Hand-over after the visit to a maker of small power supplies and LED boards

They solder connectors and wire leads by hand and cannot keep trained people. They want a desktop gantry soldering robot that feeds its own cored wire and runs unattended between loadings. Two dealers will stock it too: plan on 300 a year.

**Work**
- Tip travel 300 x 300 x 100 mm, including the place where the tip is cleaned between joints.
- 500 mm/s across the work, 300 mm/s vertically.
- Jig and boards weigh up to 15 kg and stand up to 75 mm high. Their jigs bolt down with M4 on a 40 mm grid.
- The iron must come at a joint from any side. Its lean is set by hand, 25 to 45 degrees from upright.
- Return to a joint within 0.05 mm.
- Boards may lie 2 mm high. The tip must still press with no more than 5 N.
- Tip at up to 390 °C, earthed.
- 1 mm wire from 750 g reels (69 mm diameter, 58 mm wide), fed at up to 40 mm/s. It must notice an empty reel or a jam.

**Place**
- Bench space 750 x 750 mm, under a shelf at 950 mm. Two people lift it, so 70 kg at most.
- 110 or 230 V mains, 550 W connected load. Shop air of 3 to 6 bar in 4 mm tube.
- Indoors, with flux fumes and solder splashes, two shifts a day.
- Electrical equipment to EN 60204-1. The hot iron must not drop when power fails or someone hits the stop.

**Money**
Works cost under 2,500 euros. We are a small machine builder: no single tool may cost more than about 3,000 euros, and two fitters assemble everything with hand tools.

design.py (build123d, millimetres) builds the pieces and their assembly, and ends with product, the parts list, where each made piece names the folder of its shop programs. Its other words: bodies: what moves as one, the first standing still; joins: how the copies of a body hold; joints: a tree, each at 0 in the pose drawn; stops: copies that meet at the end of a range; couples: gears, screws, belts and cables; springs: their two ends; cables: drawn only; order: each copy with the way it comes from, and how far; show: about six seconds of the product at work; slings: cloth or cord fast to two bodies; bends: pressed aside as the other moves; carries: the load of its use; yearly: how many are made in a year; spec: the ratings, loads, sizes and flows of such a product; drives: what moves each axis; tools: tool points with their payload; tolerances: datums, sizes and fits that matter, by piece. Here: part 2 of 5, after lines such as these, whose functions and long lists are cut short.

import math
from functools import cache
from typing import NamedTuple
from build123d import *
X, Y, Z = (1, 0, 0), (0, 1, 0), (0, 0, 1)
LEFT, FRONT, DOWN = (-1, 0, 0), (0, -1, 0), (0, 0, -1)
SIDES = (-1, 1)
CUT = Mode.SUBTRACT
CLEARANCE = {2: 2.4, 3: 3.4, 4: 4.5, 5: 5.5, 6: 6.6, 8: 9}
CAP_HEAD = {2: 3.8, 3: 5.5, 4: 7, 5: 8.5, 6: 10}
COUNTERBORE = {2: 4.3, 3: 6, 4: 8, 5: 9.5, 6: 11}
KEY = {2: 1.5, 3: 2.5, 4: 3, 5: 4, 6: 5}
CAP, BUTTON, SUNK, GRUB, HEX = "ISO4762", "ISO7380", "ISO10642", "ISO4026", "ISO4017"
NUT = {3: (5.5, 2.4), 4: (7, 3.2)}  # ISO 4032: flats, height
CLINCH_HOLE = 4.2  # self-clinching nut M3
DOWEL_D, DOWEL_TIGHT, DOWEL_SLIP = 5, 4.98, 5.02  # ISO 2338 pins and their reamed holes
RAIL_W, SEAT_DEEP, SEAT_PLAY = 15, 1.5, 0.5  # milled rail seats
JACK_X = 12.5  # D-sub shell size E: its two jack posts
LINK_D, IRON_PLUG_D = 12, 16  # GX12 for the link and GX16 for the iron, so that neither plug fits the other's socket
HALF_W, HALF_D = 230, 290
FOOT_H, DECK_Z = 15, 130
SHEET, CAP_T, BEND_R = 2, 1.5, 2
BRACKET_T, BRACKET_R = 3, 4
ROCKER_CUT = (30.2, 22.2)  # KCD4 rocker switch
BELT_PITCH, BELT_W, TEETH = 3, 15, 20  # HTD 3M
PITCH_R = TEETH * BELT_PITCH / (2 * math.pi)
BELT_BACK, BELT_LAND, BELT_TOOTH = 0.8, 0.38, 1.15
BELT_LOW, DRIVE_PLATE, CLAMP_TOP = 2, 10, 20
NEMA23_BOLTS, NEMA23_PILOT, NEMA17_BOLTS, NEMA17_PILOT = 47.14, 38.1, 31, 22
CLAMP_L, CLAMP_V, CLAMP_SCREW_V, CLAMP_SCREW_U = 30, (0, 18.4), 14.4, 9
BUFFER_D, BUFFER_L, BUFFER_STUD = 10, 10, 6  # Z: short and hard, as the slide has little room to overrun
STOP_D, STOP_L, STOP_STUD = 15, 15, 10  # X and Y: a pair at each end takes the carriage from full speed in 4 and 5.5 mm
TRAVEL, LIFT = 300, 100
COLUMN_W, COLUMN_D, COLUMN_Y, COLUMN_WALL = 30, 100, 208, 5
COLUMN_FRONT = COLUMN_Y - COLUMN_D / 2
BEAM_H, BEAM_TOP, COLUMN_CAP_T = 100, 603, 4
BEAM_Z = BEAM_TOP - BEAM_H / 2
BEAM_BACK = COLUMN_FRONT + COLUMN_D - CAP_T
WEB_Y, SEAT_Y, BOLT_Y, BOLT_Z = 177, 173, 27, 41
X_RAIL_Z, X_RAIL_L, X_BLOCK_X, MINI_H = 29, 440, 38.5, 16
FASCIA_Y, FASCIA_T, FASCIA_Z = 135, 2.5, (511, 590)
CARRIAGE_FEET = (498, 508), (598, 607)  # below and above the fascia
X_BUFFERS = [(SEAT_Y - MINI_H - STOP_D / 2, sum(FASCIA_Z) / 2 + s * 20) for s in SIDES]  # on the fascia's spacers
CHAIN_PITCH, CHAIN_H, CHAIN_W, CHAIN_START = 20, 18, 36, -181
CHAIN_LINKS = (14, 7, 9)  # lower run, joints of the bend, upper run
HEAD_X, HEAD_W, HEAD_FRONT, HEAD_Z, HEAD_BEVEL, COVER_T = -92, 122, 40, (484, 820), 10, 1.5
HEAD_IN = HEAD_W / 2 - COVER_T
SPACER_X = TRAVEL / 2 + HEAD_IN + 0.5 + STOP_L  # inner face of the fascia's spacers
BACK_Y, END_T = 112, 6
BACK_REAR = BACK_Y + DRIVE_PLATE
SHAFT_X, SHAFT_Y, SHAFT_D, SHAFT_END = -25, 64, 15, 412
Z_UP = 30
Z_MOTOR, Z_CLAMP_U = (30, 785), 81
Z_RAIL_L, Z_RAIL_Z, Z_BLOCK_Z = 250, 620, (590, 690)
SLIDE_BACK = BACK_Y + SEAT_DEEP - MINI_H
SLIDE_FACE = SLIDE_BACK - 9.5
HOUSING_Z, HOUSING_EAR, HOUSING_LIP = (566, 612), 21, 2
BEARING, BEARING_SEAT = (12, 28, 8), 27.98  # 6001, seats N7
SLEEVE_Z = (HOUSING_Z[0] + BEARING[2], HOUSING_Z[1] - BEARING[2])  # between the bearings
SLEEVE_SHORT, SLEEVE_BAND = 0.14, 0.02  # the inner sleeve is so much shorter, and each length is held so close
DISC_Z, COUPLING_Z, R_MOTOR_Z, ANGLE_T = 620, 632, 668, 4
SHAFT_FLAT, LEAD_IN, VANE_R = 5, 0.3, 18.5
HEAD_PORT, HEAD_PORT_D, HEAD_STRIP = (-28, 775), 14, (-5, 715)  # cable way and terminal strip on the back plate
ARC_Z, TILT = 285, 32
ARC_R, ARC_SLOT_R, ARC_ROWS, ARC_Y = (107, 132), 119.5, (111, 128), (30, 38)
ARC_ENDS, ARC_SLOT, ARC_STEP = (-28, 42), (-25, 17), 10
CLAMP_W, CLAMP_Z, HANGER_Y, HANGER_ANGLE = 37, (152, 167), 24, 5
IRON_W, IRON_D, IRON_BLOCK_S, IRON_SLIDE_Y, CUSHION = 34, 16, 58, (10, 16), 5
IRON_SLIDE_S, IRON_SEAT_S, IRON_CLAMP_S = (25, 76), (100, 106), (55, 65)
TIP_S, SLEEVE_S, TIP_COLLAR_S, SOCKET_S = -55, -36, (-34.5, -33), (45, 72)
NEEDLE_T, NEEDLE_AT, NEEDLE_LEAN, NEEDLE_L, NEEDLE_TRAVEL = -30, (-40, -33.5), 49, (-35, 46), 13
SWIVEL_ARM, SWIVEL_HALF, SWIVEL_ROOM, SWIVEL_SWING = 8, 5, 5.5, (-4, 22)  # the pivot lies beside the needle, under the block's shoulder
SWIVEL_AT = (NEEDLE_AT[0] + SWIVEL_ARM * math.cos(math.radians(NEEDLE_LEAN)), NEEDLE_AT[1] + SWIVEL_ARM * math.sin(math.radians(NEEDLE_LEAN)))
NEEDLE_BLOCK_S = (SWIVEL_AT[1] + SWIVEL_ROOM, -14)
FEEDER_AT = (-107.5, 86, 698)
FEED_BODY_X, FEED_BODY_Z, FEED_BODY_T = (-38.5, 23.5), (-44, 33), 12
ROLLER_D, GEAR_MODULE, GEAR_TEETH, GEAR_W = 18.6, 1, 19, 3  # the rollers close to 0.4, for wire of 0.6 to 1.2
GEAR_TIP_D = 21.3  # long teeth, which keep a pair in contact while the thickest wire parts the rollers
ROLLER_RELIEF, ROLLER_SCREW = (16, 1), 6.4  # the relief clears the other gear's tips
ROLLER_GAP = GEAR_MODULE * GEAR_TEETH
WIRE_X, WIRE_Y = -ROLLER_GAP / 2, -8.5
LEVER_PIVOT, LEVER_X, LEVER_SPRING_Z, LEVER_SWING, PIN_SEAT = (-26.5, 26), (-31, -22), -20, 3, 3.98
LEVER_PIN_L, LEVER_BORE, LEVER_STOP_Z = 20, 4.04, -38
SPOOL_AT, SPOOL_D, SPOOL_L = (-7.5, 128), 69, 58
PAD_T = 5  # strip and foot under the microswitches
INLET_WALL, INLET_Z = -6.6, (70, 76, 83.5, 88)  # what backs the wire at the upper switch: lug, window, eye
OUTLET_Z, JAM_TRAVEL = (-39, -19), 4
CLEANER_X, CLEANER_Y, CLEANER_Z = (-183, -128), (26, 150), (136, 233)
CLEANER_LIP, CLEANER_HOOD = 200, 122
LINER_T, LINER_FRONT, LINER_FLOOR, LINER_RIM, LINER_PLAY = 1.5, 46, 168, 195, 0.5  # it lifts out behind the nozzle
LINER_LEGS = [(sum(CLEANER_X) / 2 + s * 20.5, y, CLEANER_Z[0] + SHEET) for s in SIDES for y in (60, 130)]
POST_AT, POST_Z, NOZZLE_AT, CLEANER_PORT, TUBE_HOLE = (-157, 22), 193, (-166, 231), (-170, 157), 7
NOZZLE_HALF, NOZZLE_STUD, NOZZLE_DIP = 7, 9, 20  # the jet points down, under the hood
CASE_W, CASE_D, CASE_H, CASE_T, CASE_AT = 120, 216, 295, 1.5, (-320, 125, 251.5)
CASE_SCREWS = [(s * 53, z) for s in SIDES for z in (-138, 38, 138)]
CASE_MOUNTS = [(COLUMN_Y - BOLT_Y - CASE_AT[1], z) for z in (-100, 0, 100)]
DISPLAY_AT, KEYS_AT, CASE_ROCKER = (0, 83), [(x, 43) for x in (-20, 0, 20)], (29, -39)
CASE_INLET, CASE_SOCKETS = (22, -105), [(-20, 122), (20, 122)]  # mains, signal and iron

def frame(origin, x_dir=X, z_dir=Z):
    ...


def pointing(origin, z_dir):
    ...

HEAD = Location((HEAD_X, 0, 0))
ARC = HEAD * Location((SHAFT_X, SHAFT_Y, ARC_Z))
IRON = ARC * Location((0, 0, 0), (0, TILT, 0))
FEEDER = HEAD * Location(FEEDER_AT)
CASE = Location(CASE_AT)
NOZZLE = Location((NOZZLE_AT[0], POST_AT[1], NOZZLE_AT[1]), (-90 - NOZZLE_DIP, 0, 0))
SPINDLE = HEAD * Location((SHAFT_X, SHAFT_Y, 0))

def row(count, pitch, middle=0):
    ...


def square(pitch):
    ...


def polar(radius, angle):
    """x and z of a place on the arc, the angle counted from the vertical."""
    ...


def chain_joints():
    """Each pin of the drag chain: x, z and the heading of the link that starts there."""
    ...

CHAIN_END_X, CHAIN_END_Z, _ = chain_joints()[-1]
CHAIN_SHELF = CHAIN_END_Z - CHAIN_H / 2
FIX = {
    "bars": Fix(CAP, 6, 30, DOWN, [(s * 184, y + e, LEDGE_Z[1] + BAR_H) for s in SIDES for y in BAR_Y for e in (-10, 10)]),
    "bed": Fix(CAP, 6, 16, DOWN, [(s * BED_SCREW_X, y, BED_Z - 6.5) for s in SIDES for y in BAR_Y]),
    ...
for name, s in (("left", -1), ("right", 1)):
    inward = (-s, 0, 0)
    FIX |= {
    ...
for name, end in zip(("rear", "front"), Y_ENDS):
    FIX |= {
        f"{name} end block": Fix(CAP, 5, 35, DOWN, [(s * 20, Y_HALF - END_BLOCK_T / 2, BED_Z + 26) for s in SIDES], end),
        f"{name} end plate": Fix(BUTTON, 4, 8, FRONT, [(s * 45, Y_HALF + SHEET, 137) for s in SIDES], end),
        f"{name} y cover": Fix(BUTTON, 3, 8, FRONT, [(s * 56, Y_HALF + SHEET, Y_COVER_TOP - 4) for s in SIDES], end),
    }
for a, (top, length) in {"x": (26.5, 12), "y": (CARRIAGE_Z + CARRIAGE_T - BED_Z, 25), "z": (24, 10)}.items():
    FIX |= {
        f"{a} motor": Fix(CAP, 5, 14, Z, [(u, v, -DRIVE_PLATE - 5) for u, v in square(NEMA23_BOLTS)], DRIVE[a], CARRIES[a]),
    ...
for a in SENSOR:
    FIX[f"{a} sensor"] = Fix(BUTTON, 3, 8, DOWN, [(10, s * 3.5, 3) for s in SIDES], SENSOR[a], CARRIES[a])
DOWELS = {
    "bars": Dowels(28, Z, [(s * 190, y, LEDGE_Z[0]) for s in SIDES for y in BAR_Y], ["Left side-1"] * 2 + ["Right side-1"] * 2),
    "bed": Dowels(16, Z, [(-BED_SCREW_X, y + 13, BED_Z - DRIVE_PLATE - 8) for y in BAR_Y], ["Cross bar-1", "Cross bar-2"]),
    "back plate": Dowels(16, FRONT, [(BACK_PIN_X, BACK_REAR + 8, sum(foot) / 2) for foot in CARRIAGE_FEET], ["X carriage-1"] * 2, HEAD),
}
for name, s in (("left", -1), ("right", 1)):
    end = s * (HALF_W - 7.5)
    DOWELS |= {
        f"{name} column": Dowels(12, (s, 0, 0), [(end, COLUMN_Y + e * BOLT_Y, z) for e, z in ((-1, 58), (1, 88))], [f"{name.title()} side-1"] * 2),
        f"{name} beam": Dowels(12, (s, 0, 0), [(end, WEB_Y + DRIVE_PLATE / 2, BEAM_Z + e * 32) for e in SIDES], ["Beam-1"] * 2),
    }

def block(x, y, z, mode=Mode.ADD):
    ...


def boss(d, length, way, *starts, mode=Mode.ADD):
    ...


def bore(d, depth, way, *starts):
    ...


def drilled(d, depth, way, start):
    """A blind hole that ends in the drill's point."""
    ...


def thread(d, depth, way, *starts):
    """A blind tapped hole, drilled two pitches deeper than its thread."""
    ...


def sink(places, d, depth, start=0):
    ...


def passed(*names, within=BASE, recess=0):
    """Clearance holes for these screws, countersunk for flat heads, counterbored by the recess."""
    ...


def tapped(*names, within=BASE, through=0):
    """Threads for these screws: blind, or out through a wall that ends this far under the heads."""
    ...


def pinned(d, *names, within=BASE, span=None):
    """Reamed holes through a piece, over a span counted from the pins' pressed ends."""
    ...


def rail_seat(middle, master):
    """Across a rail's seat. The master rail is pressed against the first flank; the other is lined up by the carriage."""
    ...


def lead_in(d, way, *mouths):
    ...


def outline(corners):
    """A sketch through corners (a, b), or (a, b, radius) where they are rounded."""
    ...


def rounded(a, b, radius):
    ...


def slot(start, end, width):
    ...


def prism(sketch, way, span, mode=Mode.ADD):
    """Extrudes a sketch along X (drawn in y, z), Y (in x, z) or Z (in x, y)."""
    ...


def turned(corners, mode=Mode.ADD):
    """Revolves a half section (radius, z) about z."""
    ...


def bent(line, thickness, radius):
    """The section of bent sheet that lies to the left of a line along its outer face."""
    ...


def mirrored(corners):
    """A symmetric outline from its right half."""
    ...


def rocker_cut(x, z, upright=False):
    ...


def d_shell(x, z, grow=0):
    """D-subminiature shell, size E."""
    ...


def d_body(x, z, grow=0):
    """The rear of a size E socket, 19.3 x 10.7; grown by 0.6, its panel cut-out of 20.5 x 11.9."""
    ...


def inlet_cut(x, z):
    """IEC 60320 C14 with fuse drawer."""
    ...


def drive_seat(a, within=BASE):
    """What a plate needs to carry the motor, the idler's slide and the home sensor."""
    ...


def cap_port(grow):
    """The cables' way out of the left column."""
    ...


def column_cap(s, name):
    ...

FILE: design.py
def make_right_column_cap():
    return column_cap(1, "right")


X_SEATS = [(BEAM_Z + rail_seat(-X_RAIL_Z, master=True)[0], BEAM_Z - 19.5), (BEAM_Z + 19.5, BEAM_Z + rail_seat(X_RAIL_Z, master=False)[1])]  # open toward the belt


def beam_extrusion():
    half, back, bolt, pad = BEAM_H / 2, WEB_Y + DRIVE_PLATE, COLUMN_Y + BOLT_Y, SEAT_Y - SEAT_DEEP
    front = [(WEB_Y, 19), (SEAT_Y, 20.5), (pad, 20.5), (pad, half - 4), (COLUMN_FRONT, half - 4), (COLUMN_FRONT, half, 1)]
    rear = [(BEAM_BACK, half), (BEAM_BACK, half - 8), (bolt + 6, half - 8), (bolt + 6, BOLT_Z - 6, 4), (bolt - 6, BOLT_Z - 6, 4), (bolt - 6, half - 6, 2), (back, half - 6, 3)]
    upper = front + rear
    with BuildPart() as extrusion:
        prism(outline([(y, BEAM_Z + z, *r) for y, z, *r in upper] + [(y, BEAM_Z - z, *r) for y, z, *r in upper[::-1]]), X, (-HALF_W, HALF_W))
    return extrusion.part


def make_beam():
    with BuildPart() as beam:
        add(beam_extrusion())
        for seat in X_SEATS:
            block((-HALF_W, HALF_W), (SEAT_Y - SEAT_DEEP, SEAT_Y), seat, CUT)
        drive_seat("x")
        tapped("x rails", "left beam", "right beam", "beam lid")
        tapped("chain foot", through=10.5)
        for pins in (DOWELS["left beam"], DOWELS["right beam"]):
            for x, y, z in pins.at:
                drilled(DOWEL_TIGHT, HALF_W - abs(x) + 1.1, (-pins.way[0], 0, 0), (pins.way[0] * HALF_W, y, z))
    return beam.part


def make_beam_lid():
    with BuildPart() as lid:
        prism(rounded((0.5 - HALF_W, HALF_W - 0.5), (BEAM_TOP - BEAM_H, BEAM_TOP), 1), Y, (BEAM_BACK, BEAM_BACK + CAP_T))
        with BuildSketch(Plane.XZ.offset(-BEAM_BACK)):
            with Locations((-180, BEAM_Z)), GridLocations(10, 1, 8, 1):
                SlotOverall(50, 4, rotation=90)
        extrude(amount=-CAP_T, mode=CUT)
        passed("beam lid")
    return lid.part


def make_fascia():
    low, high = FASCIA_Z
    back = FASCIA_Y + FASCIA_T
    lines = [p for z in (517.5, 522.5) for p in ((FASCIA_Y, z - 0.7), (FASCIA_Y + 0.7, z), (FASCIA_Y, z + 0.7))]
    section = [(FASCIA_Y + 10, low), (FASCIA_Y, low, 1.5), *lines, (FASCIA_Y, high, 6), (FASCIA_Y + 10, high), (FASCIA_Y + 10, high - FASCIA_T), (back, high - FASCIA_T, 3.5), (back, low + FASCIA_T), (FASCIA_Y + 10, low + FASCIA_T)]
    with BuildPart() as fascia:
        prism(outline(section), X, (-HALF_W - COLUMN_W, HALF_W + COLUMN_W))
        passed("fascia")
    return fascia.part


def make_fascia_spacer():
    with BuildPart() as spacer:
        block((SPACER_X, HALF_W + COLUMN_W), (FASCIA_Y + FASCIA_T, COLUMN_FRONT), (sum(FASCIA_Z) / 2 - 30, sum(FASCIA_Z) / 2 + 30))
        passed("fascia")
        thread(4, STOP_STUD + 1.5, X, *[(SPACER_X, y, z) for y, z in X_BUFFERS])
    return spacer.part


def make_x_carriage():
    back = SEAT_Y - MINI_H
    (bottom, low), (high, top) = CARRIAGE_FEET
    section = [(back, bottom), (back, top), (BACK_REAR, top), (BACK_REAR, high), (back - 10, high), (back - 10, low), (BACK_REAR, low), (BACK_REAR, bottom)]
    with BuildPart() as carriage:
        prism(outline(section), X, (-HEAD_IN, HEAD_IN))
        block((Z_MOTOR[0] - 13, Z_MOTOR[0] + 13), (BACK_REAR, BACK_REAR + 12), (high, top), CUT)  # room for the Z idler's slide
        passed("x blocks", "x clamp", within=HEAD, recess=3.5)
        tapped("back plate", within=HEAD)
        pinned(DOWEL_TIGHT, "back plate", within=HEAD, span=(-0.5, DOWELS["back plate"].length))
        pinned(DOWEL_D - 0.2, "back plate", within=HEAD, span=(-1.1, 0))
    return carriage.part


# Head


Z_SEAT = rail_seat(SHAFT_X, master=True), (HEAD_Z[0] - 2, Z_RAIL_Z + Z_RAIL_L / 2 + 8)
SEAT_CORNER = 6.5


def make_back_plate():
    with BuildPart() as plate:
        block((-HEAD_IN, HEAD_IN), (BACK_Y, BACK_REAR), (HEAD_Z[0] + END_T, HEAD_Z[1] - END_T))
        prism(rounded(*Z_SEAT, SEAT_CORNER), Y, (BACK_Y, BACK_Y + SEAT_DEEP), CUT)
        pinned(DOWEL_SLIP, "back plate", within=HEAD, span=(0, 2 * DRIVE_PLATE))
        drive_seat("z", HEAD)
        bore(HEAD_PORT_D, DRIVE_PLATE, Y, (HEAD_PORT[0], BACK_Y, HEAD_PORT[1]))
        passed("back plate", within=HEAD, recess=4.5)
        sink(FIX["x clamp"].places(HEAD), 5.5, 30, -40)  # ways for a key to the X belt's clamp
        tapped("z rail", "chain bracket", within=HEAD, through=16)
        tapped("head floor", "head roof", "cover left", "cover right", "lead clip", "feeder", "head strip", within=HEAD)
    return plate.part


def head_end(span):
    """The outline of the plates that close the cover above and below."""
    front, bevel = HEAD_FRONT + COVER_T + 0.2, HEAD_BEVEL - 0.8
    prism(outline(mirrored([(HEAD_IN - bevel, front, 3), (HEAD_IN, front + bevel, 3), (HEAD_IN, BACK_REAR)])), Z, span)


Z_BUFFERS = [(11, SLIDE_BACK - 4, HEAD_Z[0] + END_T), (1, SLIDE_BACK - 4, HEAD_Z[1] - END_T)]


def make_head_floor():
    with BuildPart() as plate:
        head_end((HEAD_Z[0], HEAD_Z[0] + END_T))
        bore(SHAFT_D + 3, END_T, Z, (SHAFT_X, SHAFT_Y, HEAD_Z[0]))
        passed("head floor", within=HEAD)
        bore(4, END_T, DOWN, Z_BUFFERS[0])
    return plate.part


def make_head_roof():
    with BuildPart() as plate:
        head_end((HEAD_Z[1] - END_T, HEAD_Z[1]))
        passed("head roof", within=HEAD)
        bore(4, END_T, Z, Z_BUFFERS[1])
    return plate.part


COVER_LINE = [(-HEAD_W / 2, BACK_REAR), (-HEAD_W / 2, HEAD_FRONT + HEAD_BEVEL), (HEAD_BEVEL - HEAD_W / 2, HEAD_FRONT), (HEAD_W / 2 - HEAD_BEVEL, HEAD_FRONT), (HEAD_W / 2, HEAD_FRONT + HEAD_BEVEL), (HEAD_W / 2, BACK_REAR)]


def make_head_cover():
    with BuildPart() as cover:
        prism(bent(COVER_LINE, COVER_T, BEND_R), Z, HEAD_Z)
        passed("cover left", "cover right", "lead clip", within=HEAD)
        for _, y, z in FIX["feeder"].at:  # open slots, so that the feeder stays on
            prism(slot((y, z), (y + 20, z), CLEARANCE[4]), X, (-HEAD_W / 2, -HEAD_IN), CUT)
    return cover.part


SHELF_LINE = [(COLUMN_Y + CHAIN_W / 2, CHAIN_SHELF), (BACK_REAR, CHAIN_SHELF), (BACK_REAR, 652)]


def make_chain_bracket():
    with BuildPart() as bracket:
        prism(bent(SHELF_LINE, BRACKET_T, BRACKET_R), X, (-26, 26))
        passed("chain bracket", "chain head", within=HEAD)
    return bracket.part


def make_z_slide():
    left, right = SHAFT_X - 27, SHAFT_X + 27
    clamp = Z_MOTOR[1] - Z_CLAMP_U
    top, heel, tab = Z_BUFFERS[1][2] - BUFFER_L - Z_UP, Z_BUFFERS[0][2] + BUFFER_L + LIFT - Z_UP, Z_MOTOR[0] + CLAMP_V[1]
    shape = [(left, HOUSING_Z[0], 2), (right, HOUSING_Z[0]), (right, heel, 3.5), (16, heel, 2), (16, clamp - 15, 3.5), (tab, clamp - 15, 2), (tab, clamp + 15, 2), (8, clamp + 15, 3.5), (8, top, 2), (-6, top, 2), (-6, 712, 3.5), (left, 712, 2)]
    with BuildPart() as slide:
        prism(outline(shape), Y, (SLIDE_FACE, SLIDE_BACK))
        block((16, tab), (BACK_Y - CLAMP_TOP, SLIDE_BACK), (clamp - 25, clamp + 25), CUT)  # step over the belt
        passed("z blocks", within=HEAD, recess=5)
        passed("z clamp", within=HEAD)
        tapped("housing", "angle", "r sensor", within=HEAD, through=47)
    return slide.part


def make_bearing_housing():
    face, (low, high) = SLIDE_FACE - SHAFT_Y, HOUSING_Z
    with BuildPart() as housing:
        prism(outline(mirrored([(27, -18, 1), (27, face)])), Z, (low - HOUSING_LIP, high))
        bore(24, HOUSING_LIP, DOWN, (0, 0, low))
        bore(BEARING_SEAT, high - low, Z, (0, 0, low))
        lead_in(BEARING_SEAT, DOWN, (0, 0, high))
        tapped("bearing", within=SPINDLE)
        passed("housing", within=SPINDLE, recess=5)
    return housing.part


def make_motor_angle():
    face = SLIDE_FACE - SHAFT_Y
    with BuildPart() as angle:
        prism(outline([(face, R_MOTOR_Z), (face - 45, R_MOTOR_Z), (face - 45, R_MOTOR_Z - ANGLE_T), (face - ANGLE_T, R_MOTOR_Z - ANGLE_T), (face - ANGLE_T, R_MOTOR_Z - 30), (face, R_MOTOR_Z - 30)]), X, (-23, 23))
        bore(NEMA17_PILOT + 0.1, ANGLE_T, DOWN, (0, 0, R_MOTOR_Z))
        passed("r motor", "angle", within=SPINDLE)
    return angle.part


SHAFT_THREAD = (DISC_Z - 1, DISC_Z + 9)  # M12 x 1


def make_r_shaft():
    r, seat, (low, high), top = SHAFT_D / 2, BEARING[0] / 2, SHAFT_THREAD, COUPLING_Z + 11
    with BuildPart() as shaft:
        turned([(0, SHAFT_END), (r - 1, SHAFT_END), (r, SHAFT_END + 1), (r, HOUSING_Z[0]), (seat, HOUSING_Z[0]), (seat, high - 0.7), (seat - 0.7, high), (4, high), (4, top - 0.5), (3.5, top), (0, top)])
        block((-r, r), (SHAFT_FLAT, r), (low, high), CUT)  # clocks the home disc
    return shaft.part


def make_shaft_spacer():
    with BuildPart() as spacer:
        turned([(6.1, HOUSING_Z[1]), (8, HOUSING_Z[1]), (8, HOUSING_Z[1] + 2), (9.5, HOUSING_Z[1] + 3.5), (9.5, DISC_Z), (6.1, DISC_Z)])
    return spacer.part


def make_bearing_sleeve():
    """Shorter than the outer sleeve by more than the bearings' end play, so that the shaft nut preloads them."""
    low, high = SLEEVE_Z[0], SLEEVE_Z[1] - SLEEVE_SHORT
    with BuildPart() as sleeve:
        turned([(6.1, low), (8, low), (8, high), (6.1, high)])
    return sleeve.part


def make_outer_sleeve():
    low, high = SLEEVE_Z
    with BuildPart() as sleeve:
        turned([(12, low), (13.95, low), (13.95, high), (12, high)])
    return sleeve.part


def make_home_disc():
    """The half vane darkens the sensor over one half of R's range, which tells the way home; its edge is R = 0, as drawn."""
    with BuildPart() as disc:
        with BuildSketch(Plane.XY.offset(DISC_Z)):
            Circle(VANE_R)
            Rectangle(VANE_R, 2 * VANE_R, align=(Align.MAX, Align.CENTER), mode=CUT)
            Circle(9.5)
            Circle(6.1, mode=CUT)
            with Locations((0, SHAFT_FLAT + 0.1)):
                Rectangle(8, 2, align=(Align.CENTER, Align.MIN))
        extrude(amount=1)
    return disc.part


# Iron


def sector(radii, angles):
    with BuildSketch(mode=Mode.PRIVATE) as sketch:
        with BuildLine():
            for r in radii:
                ThreePointArc(*[polar(r, a) for a in (angles[0], sum(angles) / 2, angles[1])])
            for a in angles:
                Line(*[polar(r, a) for r in radii])
        make_face()
        fillet(sketch.vertices(), 2)
    return sketch.sketch


def make_shaft_clamp():
    with BuildPart() as clamp:
        prism(outline(mirrored([(CLAMP_W / 2, -20, 1), (CLAMP_W / 2, HANGER_Y)])), Z, CLAMP_Z)
        bore(SHAFT_D, 15, Z, (0, 0, CLAMP_Z[0]))
        block((-1.1, 1.1), (-20, 0), CLAMP_Z, CUT)
        screw = FIX["shaft clamp"].places(ARC)
        sink(screw, COUNTERBORE[4], 6, -6)
        sink(screw, CLEARANCE[4], 13)
        sink(screw, 4, 13 + CLAMP_W / 2)
        tapped("hanger", within=ARC)
    return clamp.part


def make_hanger():
    with BuildPart() as hanger:
        prism(rounded((-CLAMP_W / 2, CLAMP_W / 2), (111, CLAMP_Z[1]), 1.5), Y, (HANGER_Y, ARC_Y[0]))
        passed("hanger", "arc", within=ARC)
        bore(5.5, 6, Y, (-11, HANGER_Y, 140), (11, HANGER_Y, 140))  # second height for the arc
    return hanger.part


def make_arc():
    with BuildPart() as arc:
        prism(sector(ARC_R, ARC_ENDS), Y, ARC_Y)
        with BuildSketch(Plane.XZ.offset(-ARC_Y[0])):
            with BuildLine(mode=Mode.PRIVATE) as middle:
                CenterArc((0, 0), ARC_SLOT_R, 90 - ARC_SLOT[1], ARC_SLOT[1] - ARC_SLOT[0])
            SlotArc(middle.line.edge(), 4.2)
        extrude(amount=ARC_Y[0] - ARC_Y[1], mode=CUT)
        rows = [polar(r, TILT + ARC_STEP / 2 - k * ARC_STEP) for r in ARC_ROWS for k in range(7)]
        bore(3, ARC_Y[1] - ARC_Y[0], Y, *[(x, ARC_Y[0], z) for x, z in rows])
    return arc.part


def make_nut_bar():
    with BuildPart() as bar:
        prism(sector((ARC_SLOT_R - 5, ARC_SLOT_R + 5), (-9, 9)), Y, (ARC_Y[1], ARC_Y[1] + 6))
        tapped("arc", within=ARC, through=20)
    return bar.part


def make_iron_plate():
    half, stop = IRON_W / 2, IRON_SLIDE_S[1] + CUSHION
    with BuildPart() as plate:
        prism(rounded((-half, half), (30, 134), 1.5), Y, (HANGER_Y, ARC_Y[0]))
        prism(outline(mirrored([(half, IRON_SEAT_S[1]), (half, stop), (6, stop), (6, IRON_SEAT_S[0], 2.2)])), Y, (IRON_SLIDE_Y[0] - 1, HANGER_Y))  # spring seat and stop
        passed("iron plate", within=IRON)
        bore(CLEARANCE[4], IRON_SEAT_S[1] - IRON_SEAT_S[0], Z, (0, sum(IRON_SLIDE_Y) / 2, IRON_SEAT_S[0]))
        tapped("iron rail", within=IRON, through=9)
    return plate.part


def make_iron_slide():
    half, (low, high) = IRON_W / 2, IRON_SLIDE_S
    with BuildPart() as slide:
        prism(outline([(-half, low), (half, low), (half, high), (-half, high), (-half, 55, 2.2), (-39.5, 55), (-39.5, 44), (-half, 44, 2.2)]), Y, IRON_SLIDE_Y)
        passed("iron block", within=IRON, recess=3)
        passed("holder", within=IRON)
        tapped("iron clamp", within=IRON, through=26)
        tapped("ring", within=IRON)
        thread(3, 8.5, DOWN, (0, sum(IRON_SLIDE_Y) / 2, high))
        bore(3, 6, Y, *[(e * 12.5, IRON_SLIDE_Y[0], s) for e in SIDES for s in (37, 70.5)])  # spare M3
    return slide.part


def make_iron_clamp():
    with BuildPart() as half:
        block((-IRON_W / 2, IRON_W / 2), (0.1, IRON_SLIDE_Y[0]), IRON_CLAMP_S)  # the halves close before they yield
        bore(IRON_D, 10, Z, (0, 0, IRON_CLAMP_S[0]))
        passed("iron clamp", within=IRON)
    return half.part


def make_iron_ring():
    span = (IRON_SLIDE_S[0] - 4, IRON_SLIDE_S[0])
    with BuildPart() as ring:
        prism(outline([(-20, -22, 16), (23, -22, 16), (23, 17, 2), (-20, 17, 2)]), Z, span)
        bore(15, 4, Z, (0, 0, span[0]))
        passed("ring", within=IRON)
    return ring.part


IRON_THREAD = (-7, 5)  # M14 x 1


def make_iron_body():
    r, (low, high), seat = IRON_D / 2, IRON_THREAD, SOCKET_S[1]
    bores = [(5, 116), (5, 108), (4.25, 108), (4.25, 104), (3.25, 104), (3.25, seat), (4.25, seat)]  # cord grip, lead, and the step that backs the socket
    with BuildPart() as body:
        turned([(4.25, low), (6.3, low), (7, low + 0.7), (7, 50), (r, 51), (r, 115), (r - 1, 116), *bores])
        tapped("socket", within=IRON, through=r)
    return body.part


def make_iron_nut():
    with BuildPart() as nut:
        turned([(5.6, -14), (9, -14), (10, -13), (10, 2), (9, 3), (7, 3), (7, -7.5), (6.5, -7.5), (6.5, -10), (5.6, -10)])
    return nut.part


def make_tip_sleeve():
    """Its flange stays off the heater's, so that the nut presses the tip onto the heater."""
    with BuildPart() as sleeve:
        turned([(4.1, SLEEVE_S), (4.8, SLEEVE_S), (5.5, SLEEVE_S + 1), (5.5, -10), (6.3, -10), (6.3, -9), (4.7, -9), (4.7, TIP_COLLAR_S[0]), (4.1, TIP_COLLAR_S[0])])  # lip and flange
    return sleeve.part


def make_micrometer_holder():
    with BuildPart() as holder:
        prism(rounded((-39.5, -18), (-7.5, IRON_SLIDE_Y[0]), 1), Z, (45, 54))
        bore(8.05, 9, Z, (NEEDLE_T, 0, 45))
        tapped("holder", within=IRON)
        tapped("micrometer", within=IRON, through=8)
    return holder.part


def make_arm_bracket():
    with BuildPart() as bracket:
        prism(rounded((-39, -21), (-5, 5), 2), Z, (17, 23))
        bore(CLEARANCE[3], 6, Z, (NEEDLE_T, 0, 17))
    return bracket.part


ARM_END = -21.5


def make_needle_arm():
    with BuildPart() as arm:
        turned([(0, ARM_END), (2.2, ARM_END), (2.5, ARM_END + LEAD_IN), (2.5, 17), (1.5, 17), (1.5, 28.6), (1.1, 29), (0, 29)])
    return arm.part


def make_needle_block():
    across, (shoulder, top) = (-39.5, -25.5), NEEDLE_BLOCK_S
    with BuildPart() as holder:
        prism(rounded(across, (SWIVEL_AT[1] - 4.5, top), 0.5), Y, (-6, SWIVEL_HALF + 5))
        block(across, (-6, SWIVEL_HALF), (SWIVEL_AT[1] - 4.5, shoulder), CUT)  # leaves the cheek that the swivel is clamped to
        bore(5.1, top - shoulder, Z, (NEEDLE_T, 0, shoulder))
        tapped("needle arm", within=IRON, through=6.5)
        tapped("swivel", within=IRON, through=16)
    return holder.part


def make_needle_swivel():
    """About the needle's axis. The corners of its heel meet the block's shoulder at the ends of the swing."""
    half, swing = 4.5, math.radians(SWIVEL_SWING[1] - SWIVEL_SWING[0]) / 2
    lean, heel = math.radians(NEEDLE_LEAN + sum(SWIVEL_SWING) / 2), (SWIVEL_ROOM - half * math.cos(swing)) / math.sin(swing)
    corners = [(SWIVEL_ARM + half * math.sin(lean) + s * heel * math.cos(lean), half * math.cos(lean) - s * heel * math.sin(lean)) for s in (1, -1)]
    with BuildPart() as swivel:
        prism(outline([(-7, -half, 1), (SWIVEL_ARM + 3, -half, 2), *corners, (-7, half, 1)]), Y, (-SWIVEL_HALF, SWIVEL_HALF))
        bore(5.1, 20, Z, (0, 0, -10))
        bore(3.1, 2 * SWIVEL_HALF, Y, (SWIVEL_ARM, -SWIVEL_HALF, 0))
        bore(3, 7, X, (-7, 0, 0))  # M3: the needle slides to depth and is set
    return swivel.part


# Feeder

BRACKET_X = -HEAD_W / 2 - FEEDER_AT[0]
BRACKET_LINE = [(-49, FEED_BODY_T), (BRACKET_X, FEED_BODY_T), (BRACKET_X, 38)]


def make_feeder_bracket():
    face, (x, z) = (FEED_BODY_T, FEED_BODY_T + BRACKET_T), SPOOL_AT
    slots = [((x + s * 21, h), (x + s * 26, h)) for s in SIDES for h in (50, 76)] + [((-45, h), (-43, h)) for h in (-31, 34)]
    with BuildPart() as bracket:
        prism(bent(BRACKET_LINE, BRACKET_T, BRACKET_R), Z, (-39, 43))
        block((-49, -40), face, (-24, 27), CUT)
        prism(outline([(x - 30, 43), (x + 30, 43), (x + 30, z + 30, 29), (x - 30, z + 30, 29)]), Y, face)
        prism(rounded((-22, 27), (-23, 23), 2), Y, face, CUT)  # window for the motor
        prism(rounded((LEVER_PIVOT[0] - 5, -18), (19, LEVER_PIVOT[1] + 5), 3), Y, face, CUT)  # and for the lever's hub
        for ends in slots:
            prism(slot(*ends, 3.6), Y, face, CUT)
        passed("feeder", "feed body", "spindle", within=FEEDER)
    return bracket.part


def make_feeder_body():
    """A pad stops the lever when the rollers stand 1.8 apart; the gears are then still 0.9 in mesh, and cannot land tip on tip."""
    pocket, left, right = (6, FEED_BODY_T), FEED_BODY_X[0] + 2, LEVER_X[1]
    pad = LEVER_X[0] - (LEVER_PIVOT[1] - LEVER_STOP_Z) * math.tan(math.radians(LEVER_SWING))
    with BuildPart() as body:
        prism(rounded(FEED_BODY_X, FEED_BODY_Z, 1), Y, (0, FEED_BODY_T))
        prism(outline([(left, -45), (right, -45), (right, -9.5), (-12.5, -9.5, 5), (-12.5, 8, 5), (right + 1.5, 8), (right + 1.5, 31.5, 3.2), (left, 31.5, 3.2), (left, LEVER_STOP_Z + 3, 3.2), (pad, LEVER_STOP_Z)]), Y, pocket, CUT)  # the lever's room
        bore(NEMA17_PILOT + 0.1, 2.5, FRONT, (0, FEED_BODY_T, 0))
        bore(7, FEED_BODY_T, Y, (0, 0, 0))
        prism(slot((-ROLLER_GAP, 0), (-ROLLER_GAP - 2, 0), 9), Y, (0, pocket[0]), CUT)
        bore(PIN_SEAT, pocket[0], Y, (LEVER_PIVOT[0], 0, LEVER_PIVOT[1]))
        passed("feed motor", "outlet", within=FEEDER, recess=4)
        tapped("feed body", "strip", within=FEEDER, through=18)
    return body.part


def make_feed_lever():
    (left, right), top = LEVER_X, LEVER_PIVOT[1] + 4.5
    shape = [(left, top, 4), (right, top, 4), (right, 6, 3.2), (-13.5, 6, 5), (-13.5, -6, 5), (right, -6, 3.2), (right, -49, 4), (-52, -53, 1.5), (-53, -47.5, 1.5), (left, -45, 3.2)]
    with BuildPart() as lever:
        prism(outline(shape), Y, (6.1, FEED_BODY_T - 0.1))
        boss(8, 6.4, FRONT, (-ROLLER_GAP, 6.1, 0))  # carries the pinch roller
        bore(4, FEED_BODY_T + 0.3, Y, (-ROLLER_GAP, -0.3, 0))
        boss(8, LEVER_PIN_L - 6.1, Y, (LEVER_PIVOT[0], 6.1, LEVER_PIVOT[1]))  # a long hub, so that the pinch doesn't cock the lever
        bore(LEVER_BORE, LEVER_PIN_L, Y, (LEVER_PIVOT[0], 0, LEVER_PIVOT[1]))
        drilled(4.2, 5, X, (left, 9, LEVER_SPRING_Z))
    return lever.part

def roller(bore_d, end):
    """A feed roller along z, from the body's face forward; the gear is pressed on its hub."""
    r, neck, gear, rim = ROLLER_D / 2, ROLLER_RELIEF[0] / 2, 0.5 + GEAR_W, 0.5 + GEAR_W + ROLLER_RELIEF[1]
    turned([(bore_d / 2, 0.5), (4.7, 0.5), (5.02, 0.8), (5.02, gear), (neck, gear), (neck, rim), (r, rim), (r, 10.5), (6, 10.5), (6, end - 0.5), (5.5, end), (bore_d / 2, end)])


ROLLER_AXES = [FEEDER * frame((x, 0, 0), X, FRONT) for x in (0, -ROLLER_GAP)]


def make_drive_roller():
    with BuildPart() as wheel:
        roller(5, 15)
        bore(3, ROLLER_D / 2, Y, (0, 0, ROLLER_SCREW))
    return wheel.part


def make_pinch_roller():
    with BuildPart() as wheel:
        roller(5.05, 12)
    return wheel.part


GEAR_BACKLASH = 0.1


def make_feed_gear():
    pitch_r = GEAR_MODULE * GEAR_TEETH / 2
    base_r, root_r, tip_r = pitch_r * math.cos(math.radians(20)), pitch_r - 1.25 * GEAR_MODULE, GEAR_TIP_D / 2

    def flank(r, side, tooth):
        press = math.acos(min(base_r / r, 1))
        half = (math.pi * GEAR_MODULE / 2 - GEAR_BACKLASH) / (2 * pitch_r) + math.tan(math.radians(20)) - math.radians(20) - math.tan(press) + press
        angle = 2 * math.pi * tooth / GEAR_TEETH + side * half
        return r * math.cos(angle), r * math.sin(angle)

    with BuildPart() as gear:
        with BuildSketch(Plane.XY.offset(0.5)):
            with BuildLine():
                for k in range(GEAR_TEETH):
                    for side in SIDES:
                        Line(flank(root_r, side, k), flank(base_r, side, k))
                        ThreePointArc(*[flank(r, side, k) for r in (base_r, pitch_r, tip_r)])
                    Line(flank(tip_r, -1, k), flank(tip_r, 1, k))
                    Line(flank(root_r, 1, k), flank(root_r, -1, k + 1))
            make_face()
            Circle(5, mode=CUT)
        extrude(amount=GEAR_W)
    return gear.part


def make_sensor_strip():
    low, window, eye, top = INLET_Z
    guide = [(-13, low), (INLET_WALL, low, 1), (INLET_WALL, window), (-10.5, window, 1.7), (-10.5, eye, 1.7), (-3, eye), (-3, top), (-13, top)]
    with BuildPart() as strip:
        prism(rounded((-16, 8.5), (19.5, top), 3), Y, (-PAD_T, 0))
        prism(outline(guide), Y, (-12, -PAD_T))  # the switch's lever feels the wire in the window
        bore(1.6, top - eye, Z, (INLET_WALL + 0.8, WIRE_Y, eye))
        passed("strip", within=FEEDER)
        tapped("wire post", "switches", within=FEEDER, through=12)
    return strip.part


def make_outlet_block():
    low, high = OUTLET_Z
    with BuildPart() as outlet:
        prism(outline([(-15, 0), (-15, -14, 1), (-4, -14, 1), (-4, -PAD_T, 3.2), (20, -PAD_T), (20, 0)]), Z, OUTLET_Z)
        bore(5.05, high - low, Z, (WIRE_X, WIRE_Y, low))
        bore(6.8, 8, DOWN, (WIRE_X, WIRE_Y, high))  # the spring's seat
        tapped("switches", "outlet", within=FEEDER, through=13)
    return outlet.part


GUIDE_BORE, GUIDE_FUNNEL = 2.5, 4.5


def make_wire_guide():
    head, end, way, mouth = OUTLET_Z[1] + JAM_TRAVEL, OUTLET_Z[0] - 5, GUIDE_BORE / 2, GUIDE_FUNNEL / 2
    with BuildPart() as guide:
        turned([(way, end), (2.1, end), (2.5, end + 0.4), (2.5, head), (5.5, head), (5.5, head + 2.5), (mouth + 0.3, head + 7), (mouth, head + 7), (way, head + 7 - mouth + way)])
    return guide.part


def make_spindle():
    face = -FEED_BODY_T
    end = face + 2 + SPOOL_L + 0.5
    with BuildPart() as spindle:
        turned([(0, face), (5, face), (5, end), (2, end), (2, end + 11.5), (1.5, end + 12), (0, end + 12)])
        thread(5, 10, Z, (0, 0, face))
    return spindle.part


# Tip cleaner


def make_cleaner_plate():
    with BuildPart() as plate:
        prism(rounded((-225, -114), (20, 175), 2), Z, (DECK_Z, CLEANER_Z[0]))
        passed("cleaner plate")
        bore(3, CLEANER_Z[0] + SHEET - DECK_Z, DOWN, *LINER_LEGS)  # M3
    return plate.part


TROUGH_LINE = [(CLEANER_Y[0], CLEANER_LIP), (CLEANER_Y[0], CLEANER_Z[0]), (CLEANER_Y[1], CLEANER_Z[0]), (CLEANER_Y[1], CLEANER_Z[1])]


def make_cleaner_trough():
    with BuildPart() as trough:
        prism(bent(TROUGH_LINE, SHEET, BEND_R), X, (CLEANER_X[0] + SHEET, CLEANER_X[1] - SHEET))
        passed("cleaner", "post foot")
        bore(CLEARANCE[3], SHEET, DOWN, *LINER_LEGS)
        bore(10.2, SHEET, Y, (CLEANER_PORT[0], CLEANER_Y[0], CLEANER_PORT[1]))
        bore(TUBE_HOLE, SHEET, FRONT, (CLEANER_PORT[0], CLEANER_Y[1], CLEANER_PORT[1]))
    return trough.part


def make_dross_tray():
    """It takes the jet and the dross, above the air tube, and is lifted out by its hood."""
    left, right, back = CLEANER_X[0] + SHEET + LINER_PLAY, CLEANER_X[1] - SHEET - LINER_PLAY, CLEANER_Y[1] - SHEET - LINER_PLAY
    corner = LINER_T + BEND_R + 0.5
    with BuildPart() as tray:
        prism(bent([(LINER_FRONT, LINER_RIM), (LINER_FRONT, LINER_FLOOR), (back, LINER_FLOOR), (back, LINER_FLOOR + corner)], LINER_T, BEND_R), X, (left + corner, right - corner))
        prism(bent([(left, LINER_RIM), (left, LINER_FLOOR), (right, LINER_FLOOR), (right, LINER_RIM)], LINER_T, BEND_R), Y, (LINER_FRONT + corner, back - corner))
        prism(bent([(back, LINER_FLOOR + corner), (back, CLEANER_Z[1]), (CLEANER_HOOD, CLEANER_Z[1])], LINER_T, BEND_R), X, (left, right))
        block((left, right), (LINER_FRONT, LINER_FRONT + LINER_T), (LINER_FLOOR + corner, LINER_RIM))
    return tray.part


def make_cleaner_side():
    with BuildPart() as side:
        prism(rounded(CLEANER_Y, CLEANER_Z, 2), X, (0, SHEET))
    return side.part


def make_post_foot():
    with BuildPart() as foot:
        block((POST_AT[0] - 12, POST_AT[0] + 12), (CLEANER_Y[0] - 10, CLEANER_Y[0]), (POST_Z - 5, POST_Z + 5))
        bore(5.1, 10, Z, (*POST_AT, POST_Z - 5))
        passed("post foot")
        tapped("post", through=6.5)
    return foot.part


def make_nozzle_post():
    low, top = POST_Z - 5, NOZZLE_AT[1] + NOZZLE_HALF
    with BuildPart() as post:
        turned([(0, low), (2.2, low), (2.5, low + LEAD_IN), (2.5, top - LEAD_IN), (2.2, top), (0, top)])
    return post.part


def make_nozzle_block():
    (x, z), dip = NOZZLE_AT, math.radians(NOZZLE_DIP)
    corners = [(POST_AT[1] + NOZZLE_HALF * (a / math.cos(dip) + b * math.tan(dip)), z + b * NOZZLE_HALF, 1) for a, b in ((-1, -1), (1, -1), (1, 1), (-1, 1))]
    with BuildPart() as head:
        prism(outline(corners), X, (x - 5, POST_AT[0] + 6))
        bore(5.1, 2 * NOZZLE_HALF, Z, (*POST_AT, z - NOZZLE_HALF))
        sink([NOZZLE], 5, 2 * NOZZLE_HALF, -NOZZLE_HALF)
        sink([NOZZLE], 5.5, 1.3, -NOZZLE_HALF)  # room for the run-out of the nozzle's thread
        tapped("nozzle", through=6.5)
    return head.part


def make_air_nozzle():
    with BuildPart() as nozzle:
        turned([(1.1, -NOZZLE_STUD), (2.1, -NOZZLE_STUD), (2.5, 0.4 - NOZZLE_STUD), (2.5, 0), (3.5, 0), (3.5, 6), (1.8, 16), (1.1, 16)])
    return nozzle.part


# Heater controller

CASE_FLANGE = 14
CLINCH_SEATS = [pointing((x, s * (CASE_D / 2 - CASE_T), z), (0, -s, 0)) for s in SIDES for x, z in CASE_SCREWS if x > 0]


def make_case_side():
    half, deep, high, corner = CASE_W / 2, CASE_D / 2, CASE_H / 2, CASE_T + BEND_R
    with BuildPart() as side:
        prism(bent([(0.1, -high), (half, -high), (half, high), (0.1, high)], CASE_T, BEND_R), Y, (corner + 0.5 - deep, deep - corner - 0.5))
        prism(bent([(half - CASE_FLANGE, -deep), (half, -deep), (half, deep), (half - CASE_FLANGE, deep)], CASE_T, BEND_R), Z, (corner + 0.5 - high, high - corner - 0.5))
        with BuildSketch(Plane.YZ.offset(half)):  # vents
            with Locations((-10, 70), (-10, -70)), GridLocations(10, 1, 8, 1):
                SlotOverall(50, 3.5, rotation=90)
        extrude(amount=-CASE_T, mode=CUT)
        bore(CLEARANCE[4], CASE_T, LEFT, *[(half, y, z) for y, z in CASE_MOUNTS])
        sink(CLINCH_SEATS, CLINCH_HOLE, CASE_T)
    return side.part


def case_panel(span):
    prism(rounded((-CASE_W / 2 + 0.5, CASE_W / 2 - 0.5), (-CASE_H / 2 + 0.5, CASE_H / 2 - 0.5), 2), Y, span)


def make_case_front():
    span, (x, z) = (-CASE_D / 2 - SHEET, -CASE_D / 2), DISPLAY_AT
    with BuildPart() as panel:
        case_panel(span)
        prism(rounded((x - 28, x + 28), (z - 16.5, z + 16.5), 1), Y, span, CUT)
        prism(rocker_cut(*CASE_ROCKER, upright=True), Y, span, CUT)
        bore(14, SHEET, Y, *[(x, span[0], z) for x, z in KEYS_AT])
        passed("case front", within=CASE)
    return panel.part


def make_case_rear():
    span = (CASE_D / 2, CASE_D / 2 + SHEET)
    with BuildPart() as panel:
        case_panel(span)
        prism(inlet_cut(*CASE_INLET), Y, span, CUT)
        for d, (x, z) in zip((LINK_D, IRON_PLUG_D), CASE_SOCKETS):
            bore(d + 0.2, SHEET, Y, (x, span[0], z))
        passed("case rear", "case inlet", "case earth", within=CASE)
    return panel.part


# Bought parts


def hexagon(flats, span, mode=Mode.ADD):
    with BuildSketch(mode=Mode.PRIVATE) as sketch:
        RegularPolygon(flats / 2, 6, major_radius=False)
    prism(sketch.sketch, Z, span, mode)


@cache
def make_screw(size):
    kind, (d, length) = size.split()[0], map(int, size.split(" M")[1].split("x"))
    r, lead, head = d / 2, 0.11 * d, CAP_HEAD[d] / 2
    top = {
        CAP: [(r, 0), (head, 0), (head, 0.9 * d), (head - 0.1 * d, d), (0, d)],
        BUTTON: [(r, 0), (0.95 * d, 0), (0.95 * d, 0.08 * d), (0.75 * d, 0.36 * d), (0.4 * d, 0.55 * d), (0, 0.55 * d)],
        SUNK: [(r, -0.62 * d), (1.12 * d, 0), (0, 0)],
        GRUB: [(r, 0), (0, 0)],
        HEX: [(r, 0), (0, 0)],
    }[kind]
    with BuildPart() as screw:
        turned([(0, -length), (r - lead, -length), (r, lead - length)] + top)
        if kind == HEX:
            hexagon(NUT[d][0], (0, 0.7 * d))
        else:
            hexagon(KEY[d] * {CAP: 1, GRUB: 0.6}.get(kind, 0.8), (top[-1][1] - 0.45 * d, top[-1][1]), CUT)
    return screw.part


def ring(inner, outer, span):
    with BuildPart() as part:
        turned([(inner / 2, span[0]), (outer / 2, span[0]), (outer / 2, span[1]), (inner / 2, span[1])])
    return part.part


def nut(d, flats, span):
    with BuildPart() as part:
        hexagon(flats, span)
        bore(d, span[1] - span[0], Z, (0, 0, span[0]))
    return part.part


def solid_of_turn(corners):
    with BuildPart() as part:
        turned(corners)
    return part.part


def stepper(side, length, bolts, pilot, shaft_d):
    """NEMA 17 or 23 case, the flange's face on z = 0."""
    with BuildPart() as motor:
        block((-side / 2, side / 2), (-side / 2, side / 2), (-length, 0))
        chamfer(motor.edges().filter_by(Axis.Z), 4)
        boss(pilot, 1.6, Z, (0, 0, 0))
        bore(shaft_d + 0.1, length - 2, DOWN, (0, 0, 1.6))
        bore(side - 14, length - 16, DOWN, (0, 0, -6))
        if bolts == NEMA23_BOLTS:
            bore(5.1, 5, DOWN, *[(a, b, 0) for a, b in square(bolts)])
            for a, b in square(2):
                block((a * 18.8, a * 30), (b * 18.8, b * 30), (-length, -5), CUT)
        else:
            bore(3, 4.5, DOWN, *[(a, b, 0) for a, b in square(bolts)])
    return motor.part


def rotor(side, length, d, out):
    with BuildPart() as shaft:
        r, core = d / 2, side / 2 - 7.3
        turned([(0, 4 - length), (r, 4 - length), (r, 10.1 - length), (core, 10.1 - length), (core, -6.1), (r, -6.1), (r, out - 0.5), (r - 0.5, out), (0, out)])
        block((-d, d), (r - 0.5, d), (3, out), CUT)
    return shaft.part


def make_brake():
    with BuildPart() as brake:
        turned([(0, -56), (25, -56), (25, -60), (26.5, -60), (26.5, -84), (25.5, -85), (0, -85)])
    return brake.part


def toothed_wheel():
    tips = PITCH_R - BELT_LAND
    with BuildSketch(mode=Mode.PRIVATE) as teeth:
        Circle(tips)
        with PolarLocations(tips, TEETH, 180 / TEETH):
            RectangleRounded(2.6, 2.1, 0.8, mode=CUT)
    prism(teeth.sketch, Z, (BELT_LOW - 0.5, BELT_LOW + BELT_W + 0.5))
    boss(23, 0.8, Z, (0, 0, BELT_LOW - 1.3), (0, 0, BELT_LOW + BELT_W + 0.5))


def make_pulley():
    with BuildPart() as pulley:
        toothed_wheel()
        boss(16, 7.7, Z, (0, 0, -7))
        bore(8, 26, Z, (0, 0, -7))
        bore(4, 8, Y, (0, 0, -3.2))
    return pulley.part


def make_idler_wheel():
    with BuildPart() as wheel:
        toothed_wheel()
        bore(8.1, 19, Z, (0, 0, 0))
        bore(11.1, 7.1, Z, (0, 0, 2.95))
        bore(10, 8, Z, (0, 0, 11))
    return wheel.part


def make_idler_core():
    return solid_of_turn([(2.55, 0.5), (4, 0.5), (4, 3), (5.5, 3), (5.5, 10), (4, 10), (4, 12), (2.55, 12)])


BELT_FLANK = ((-1.0, 0), (-0.45, BELT_TOOTH), (0.45, BELT_TOOTH), (1.0, 0))


def make_belt(span):
    def along(s, depth):
        r, half = PITCH_R - BELT_LAND - depth, span + math.pi * PITCH_R
        turn = max(s % half - span, 0) / PITCH_R
        u, v = min(s % half, span) + r * math.sin(turn), r * math.cos(turn)
        return (u, v) if s < half else (span - u, -v)

    inside = [along((k + 0.5) * BELT_PITCH + e, depth) for k in range(2 * span // BELT_PITCH + TEETH) for e, depth in BELT_FLANK]
    with BuildPart() as belt:
        back = slot((0, 0), (span, 0), 2 * round(PITCH_R + BELT_BACK, 2)).wire()
        prism(Face(back, [Wire.make_polygon(inside)]), Z, (BELT_LOW, BELT_LOW + BELT_W))
    return belt.part


# Profile guides: rail width and height, hole pitch, hole, counterbore and its depth; block height, gap, width, length, hole pitches, thread and its depth
GUIDE_15 = (15, 15, 60, 4.5, 7.5, 5.3), (28, 4.3, 34, 61.4, 26, 26, 4, 5)
MINI_15 = (15, 10, 40, 3.5, 6, 4.5), (16, 4, 32, 42.1, 20, 25, 3, 4)
MINI_7 = (7, 4.8, 15, 2.4, 4.2, 2.3), (8, 1.5, 17, 30.8, 13, 12, 2, 2.7)


def rail_section(guide, play):
    w, h = guide[0][0] / 2 + play, guide[0][1]
    return outline(mirrored([(w, 0), (w, 0.45 * h), (0.84 * w, 0.58 * h), (0.84 * w, 0.68 * h), (w, 0.8 * h), (w, h + play)]))


def make_rail(guide, length, count):
    _, high, pitch, hole, head, deep = guide[0]
    with BuildPart() as rail:
        prism(rail_section(guide, 0), X, (-length / 2, length / 2))
        with Locations((0, 0, high)), GridLocations(pitch, 1, count, 1):
            CounterBoreHole(hole / 2, head / 2, deep)
    return rail.part


def make_block(guide):
    high, gap, wide, long, along, across, d, deep = guide[1]
    with BuildPart() as runner:
        block((-0.33 * long, 0.33 * long), (-wide / 2, wide / 2), (gap, high))
        block((-long / 2, long / 2), (0.4 - wide / 2, wide / 2 - 0.4), (gap, high - 0.5))
        prism(rail_section(guide, 0.05), X, (-long, long), CUT)
        bore(d, deep, DOWN, *[(a * along / 2, b * across / 2, high) for a in SIDES for b in SIDES])
    return runner.part


def make_photo_sensor():
    with BuildPart() as sensor:
        block((-6, 14), (-6.5, 6.5), (0, 3))
        for s in SIDES:
            block((-3, 3), (s * 1.5, s * 6.5), (3, 13))
        bore(3.2, 3, Z, (10, -3.5, 0), (10, 3.5, 0))
    return sensor.part


def make_buffer(d, length, stud):
    return solid_of_turn([(0, -stud), (2, -stud), (2, 0), (d / 2, 0), (d / 2, length, 1), (0, length)])


def make_dowel(d, length):
    r = d / 2
    return solid_of_turn([(0, 0), (r - 0.4, 0), (r, 0.4), (r, length - 0.4), (r - 0.4, length), (0, length)])


def make_grommet(hole, wall):
    r = hole / 2
    return solid_of_turn([(r - 1.4, -1.5), (r + 1.5, -1.5), (r + 1.5, 0), (r, 0), (r, wall), (r + 1.5, wall), (r + 1.5, wall + 1.5), (r - 1.4, wall + 1.5)])


def make_cap_grommet():
    top = BEAM_TOP + COLUMN_CAP_T
    with BuildPart() as grommet:
        prism(cap_port(0), Z, (BEAM_TOP, top))
        for span in ((BEAM_TOP - 1.5, BEAM_TOP), (top, top + 1.5)):
            prism(cap_port(1.4), Z, span)
        prism(cap_port(-1), Z, (BEAM_TOP - 1.5, top + 1.5), CUT)
    return grommet.part


def make_shoulder_screw(d, length, m, threaded, head, high):
    """The shoulder seats on z = 0."""
    with BuildPart() as screw:
        turned([(0, -threaded), (m / 2, -threaded), (m / 2, 0), (d / 2, 0), (d / 2, length), (head / 2, length), (head / 2, length + high), (0, length + high)])
        hexagon(d / 2, (length + high / 2, length + high), CUT)
    return screw.part


def make_coupling():
    return solid_of_turn([(4, 0), (10, 0), (10, 9), (8, 9), (8, 16), (10, 16), (10, 25), (2.5, 25), (2.5, 11.5), (4, 11.5)])


CHAIN_LEADS = row(5, 5)
CHAIN_TAIL, LEAD_TAIL = 26, 14  # how far the end brackets and the leads stand out


def make_drag_chain():
    """The links and both end brackets."""
    out, r, pins = CHAIN_W / 2, CHAIN_H / 2, chain_joints()

    def cheeks(u, spans, pin):
        for v in spans:
            prism(slot((min(u), 0), (max(u), 0), CHAIN_H), Y, v)
        if pin is not None:
            boss(5, 2.4, Y, (pin, -out, 0), (pin, out - 2.4, 0))

    outer, inner = [(-out, 2.2 - out), (out - 2.2, out)], [(2.4 - out, 4.4 - out), (out - 4.4, out - 2.4)]
    with BuildPart() as link:
        cheeks((0, 10), outer, None)
        bore(CHAIN_H + 0.8, CHAIN_W, Y, (CHAIN_PITCH, -out, 0))
        bore(5.8, CHAIN_W, Y, (0, -out, 0))
        cheeks((CHAIN_PITCH - 1, CHAIN_PITCH), inner, CHAIN_PITCH)
        for s in SIDES:
            block((9.4, 10.6), (s * (out - 4.4), s * out), (-r, r))
            block((10, 18), (s * (out - 4.4), s * (out - 2.4)), (-r, r))
            block((4.5, 15.5), (4.4 - out, out - 4.4), (s * r, s * (r - 1.8)))
    with BuildPart() as foot:
        cheeks((-6, 0), inner, 0)
        block((-CHAIN_TAIL, -6), (2.4 - out, out - 2.4), (-r, 2 - r))
        bore(4.5, 2, Z, (-18, -8, -r), (-18, 8, -r))
    with BuildPart() as head:
        cheeks((-8, 0), outer, None)
        bore(5.8, CHAIN_W, Y, (0, -out, 0))
        block((-CHAIN_TAIL, -10), (-out, out), (-r, 2 - r))
        bore(4.5, 2, Z, (-18, -8, -r), (-18, 8, -r))
    links = [Location((x, 0, z), (0, -heading, 0)) * link.part for x, z, heading in pins[:-1]]
    ends = [Location((CHAIN_START, 0, pins[0][1])) * foot.part, Location((CHAIN_END_X, 0, CHAIN_END_Z)) * head.part]
    return Compound([solid for part in links + ends for solid in part.solids()])


def make_strain_relief():
    floor = 2 - CHAIN_H / 2
    with BuildPart() as comb:
        block((-CHAIN_TAIL - 4, -10.5), (-13.4, 13.4), (floor, floor + 2))
        block((-CHAIN_TAIL - 4, -CHAIN_TAIL - 0.2), (-13.4, 13.4), (floor - 2, floor))
        block((-13.5, 2), (-13.4, 13.4), (floor, 4))
        bore(4.6, 15.5, X, *[(-13.5, y, 0) for y in CHAIN_LEADS])
        bore(4.5, 2, Z, (-18, -8, floor), (-18, 8, floor))
    return comb.part


def make_chain_leads():
    """The lengths of the five head cables that lie in the chain."""
    (bend_x, low, _), high = chain_joints()[CHAIN_LINKS[0]], CHAIN_END_Z
    turn_x = bend_x - CHAIN_PITCH / 2
    with BuildPart() as cable:
        with BuildLine(Plane.XZ):
            Line((CHAIN_START - LEAD_TAIL, low), (turn_x, low))
            ThreePointArc((turn_x, low), (turn_x + (high - low) / 2, (low + high) / 2), (turn_x, high))
            Line((turn_x, high), (CHAIN_END_X - LEAD_TAIL, high))
        with BuildSketch(Plane.YZ.offset(CHAIN_START - LEAD_TAIL)), Locations(*[(y, low) for y in CHAIN_LEADS]):
            Circle(2.4)
        sweep()
    return cable.part


def make_push_button():
    return solid_of_turn([(0, -30), (8.5, -30), (8.5, -16), (9.5, -16), (9.5, 0), (11, 0), (11, 0.8), (9.5, 2), (7.5, 2), (7.5, 1.2), (7.2, 1.2), (7.2, 2.3), (0, 2.3)])


def make_stop_body():
    return solid_of_turn([(0, -16), (11, -16), (11, 0), (19, 0), (19, 0.8), (13, 0.8), (13, 10), (11, 12), (0, 12)])


def make_stop_head():
    return solid_of_turn([(0, 12), (8, 12), (8, 16), (15, 18), (15, 27, 3), (10, 29), (0, 29.5)])


def make_stop_contacts():
    with BuildPart() as contacts:
        block((-14, 14), (-15, 15), (-44, -16))
        block((-0.5, 0.5), (-15, 15), (-44, -22), CUT)
    return contacts.part


def make_rocker_housing(wall):
    w, h = ROCKER_CUT[0] / 2 - 0.1, ROCKER_CUT[1] / 2 - 0.1
    with BuildPart() as housing:
        prism(rounded((-16, 16), (-12.5, 12.5), 1), Z, (0, 2.2))
        prism(rounded((-w, w), (-h, h), 1.7), Z, (-17, 0))
        block((-11.5, 11.5), (-8.5, 8.5), (-2, 2.2), CUT)
        for s in SIDES:
            prism(outline([(s * w, -wall), (s * (w + 0.6), -wall), (s * w, -wall - 5)]), Y, (-4, 4))
            for x in (0, 10):
                block((x - 0.4, x + 0.4), (s * 2.4, s * 8.6), (-26, -17))
    return housing.part


def make_rocker():
    with BuildPart() as rocker:
        prism(outline([(-11.3, -2), (11.3, -2), (11.3, 7, 0.8), (0, 3.6), (-11.3, 3.2, 0.8)]), Y, (-8.3, 8.3))
    return rocker.part


def make_d_socket():
    with BuildPart() as socket:
        prism(rounded((-15.4, 15.4), (-6.25, 6.25), 1), Z, (0, 1))
        prism(d_body(0, 0), Z, (-8, 0))
        prism(d_shell(0, 0, 0.3), Z, (0, 6))
        prism(d_shell(0, 0, -0.3), Z, (-2, 6), CUT)
        prism(d_shell(0, 0), Z, (-2, 0), CUT)
        bore(3.2, 1, Z, (-JACK_X, 0, 0), (JACK_X, 0, 0))
    return socket.part


JACK_H, JACK_THREAD = 4.8, (2.85, 0.635)  # 4-40 UNC


def make_jack_post():
    with BuildPart() as post:
        hexagon(4.75, (0, JACK_H))
        boss(3, 5, DOWN, (0, 0, 0))
        bore(JACK_THREAD[0], 4, DOWN, (0, 0, JACK_H))
    return post.part


def make_d_insert():
    with BuildPart() as insert:
        prism(d_shell(0, 0, -0.3), Z, (0, 6.2))
        prism(d_shell(0, 0), Z, (-2, 0))
        bore(1.2, 4, DOWN, *[(x, 1.42, 6.2) for x in row(5, 2.77)], *[(x, -1.42, 6.2) for x in row(4, 2.77)])
    return insert.part


def make_inlet():
    with BuildPart() as inlet:
        prism(outline(mirrored([(15.5, -18, 2), (25, -4, 3), (25, 4, 3), (15.5, 18, 2)])), Z, (0, 3))
        prism(rounded((-13.5, 13.5), (-15.8, 15.8), 2.2), Z, (-32, 0))
        prism(outline(mirrored([(12, -3), (12, 9), (8, 13)])), Z, (-13, 3), CUT)
        for x, y in ((-7, 3), (0, 7), (7, 3)):
            block((x - 1, x + 1), (y - 2, y + 2), (-13, 0))
        bore(3.4, 3, Z, (-20, 0, 0), (20, 0, 0))
    return inlet.part


def make_round_socket(d):
    """GX12 or GX16, with the panel's back on z = 0."""
    r = d / 2
    return solid_of_turn([(0, -10), (r - 2.5, -10), (r - 2.5, -6.5), (r, -6.5), (r, -2), (r + 1.5, -2), (r + 1.5, 0), (r, 0), (r, 9.5), (r - 1.2, 9.5), (r - 1.2, 1), (0, 1)])


def make_round_plug(d):
    r = d / 2
    return solid_of_turn([(0, 1), (r - 1.35, 1), (r - 1.35, 9.5), (r, 9.5), (r, 5.2), (r + 1.5, 5.2), (r + 1.5, 12), (r + 0.5, 12), (r + 0.5, 29), (r - 1.5, 30), (r - 1.5, 35), (0, 35)])


def make_d_plug():
    with BuildPart() as plug:
        prism(outline(mirrored([(15.5, 1 + JACK_H), (15.5, 22), (9, 22), (6, 42, 2)])), Y, (-7.5, 7.5))
        prism(d_shell(0, 0, 0.8), Z, (1.5, 1 + JACK_H))
        prism(d_shell(0, 0, 0.35), Z, (1.5, 6.2), CUT)
        bore(3, 22, Z, (-JACK_X, 0, 0), (JACK_X, 0, 0))
    return plug.part
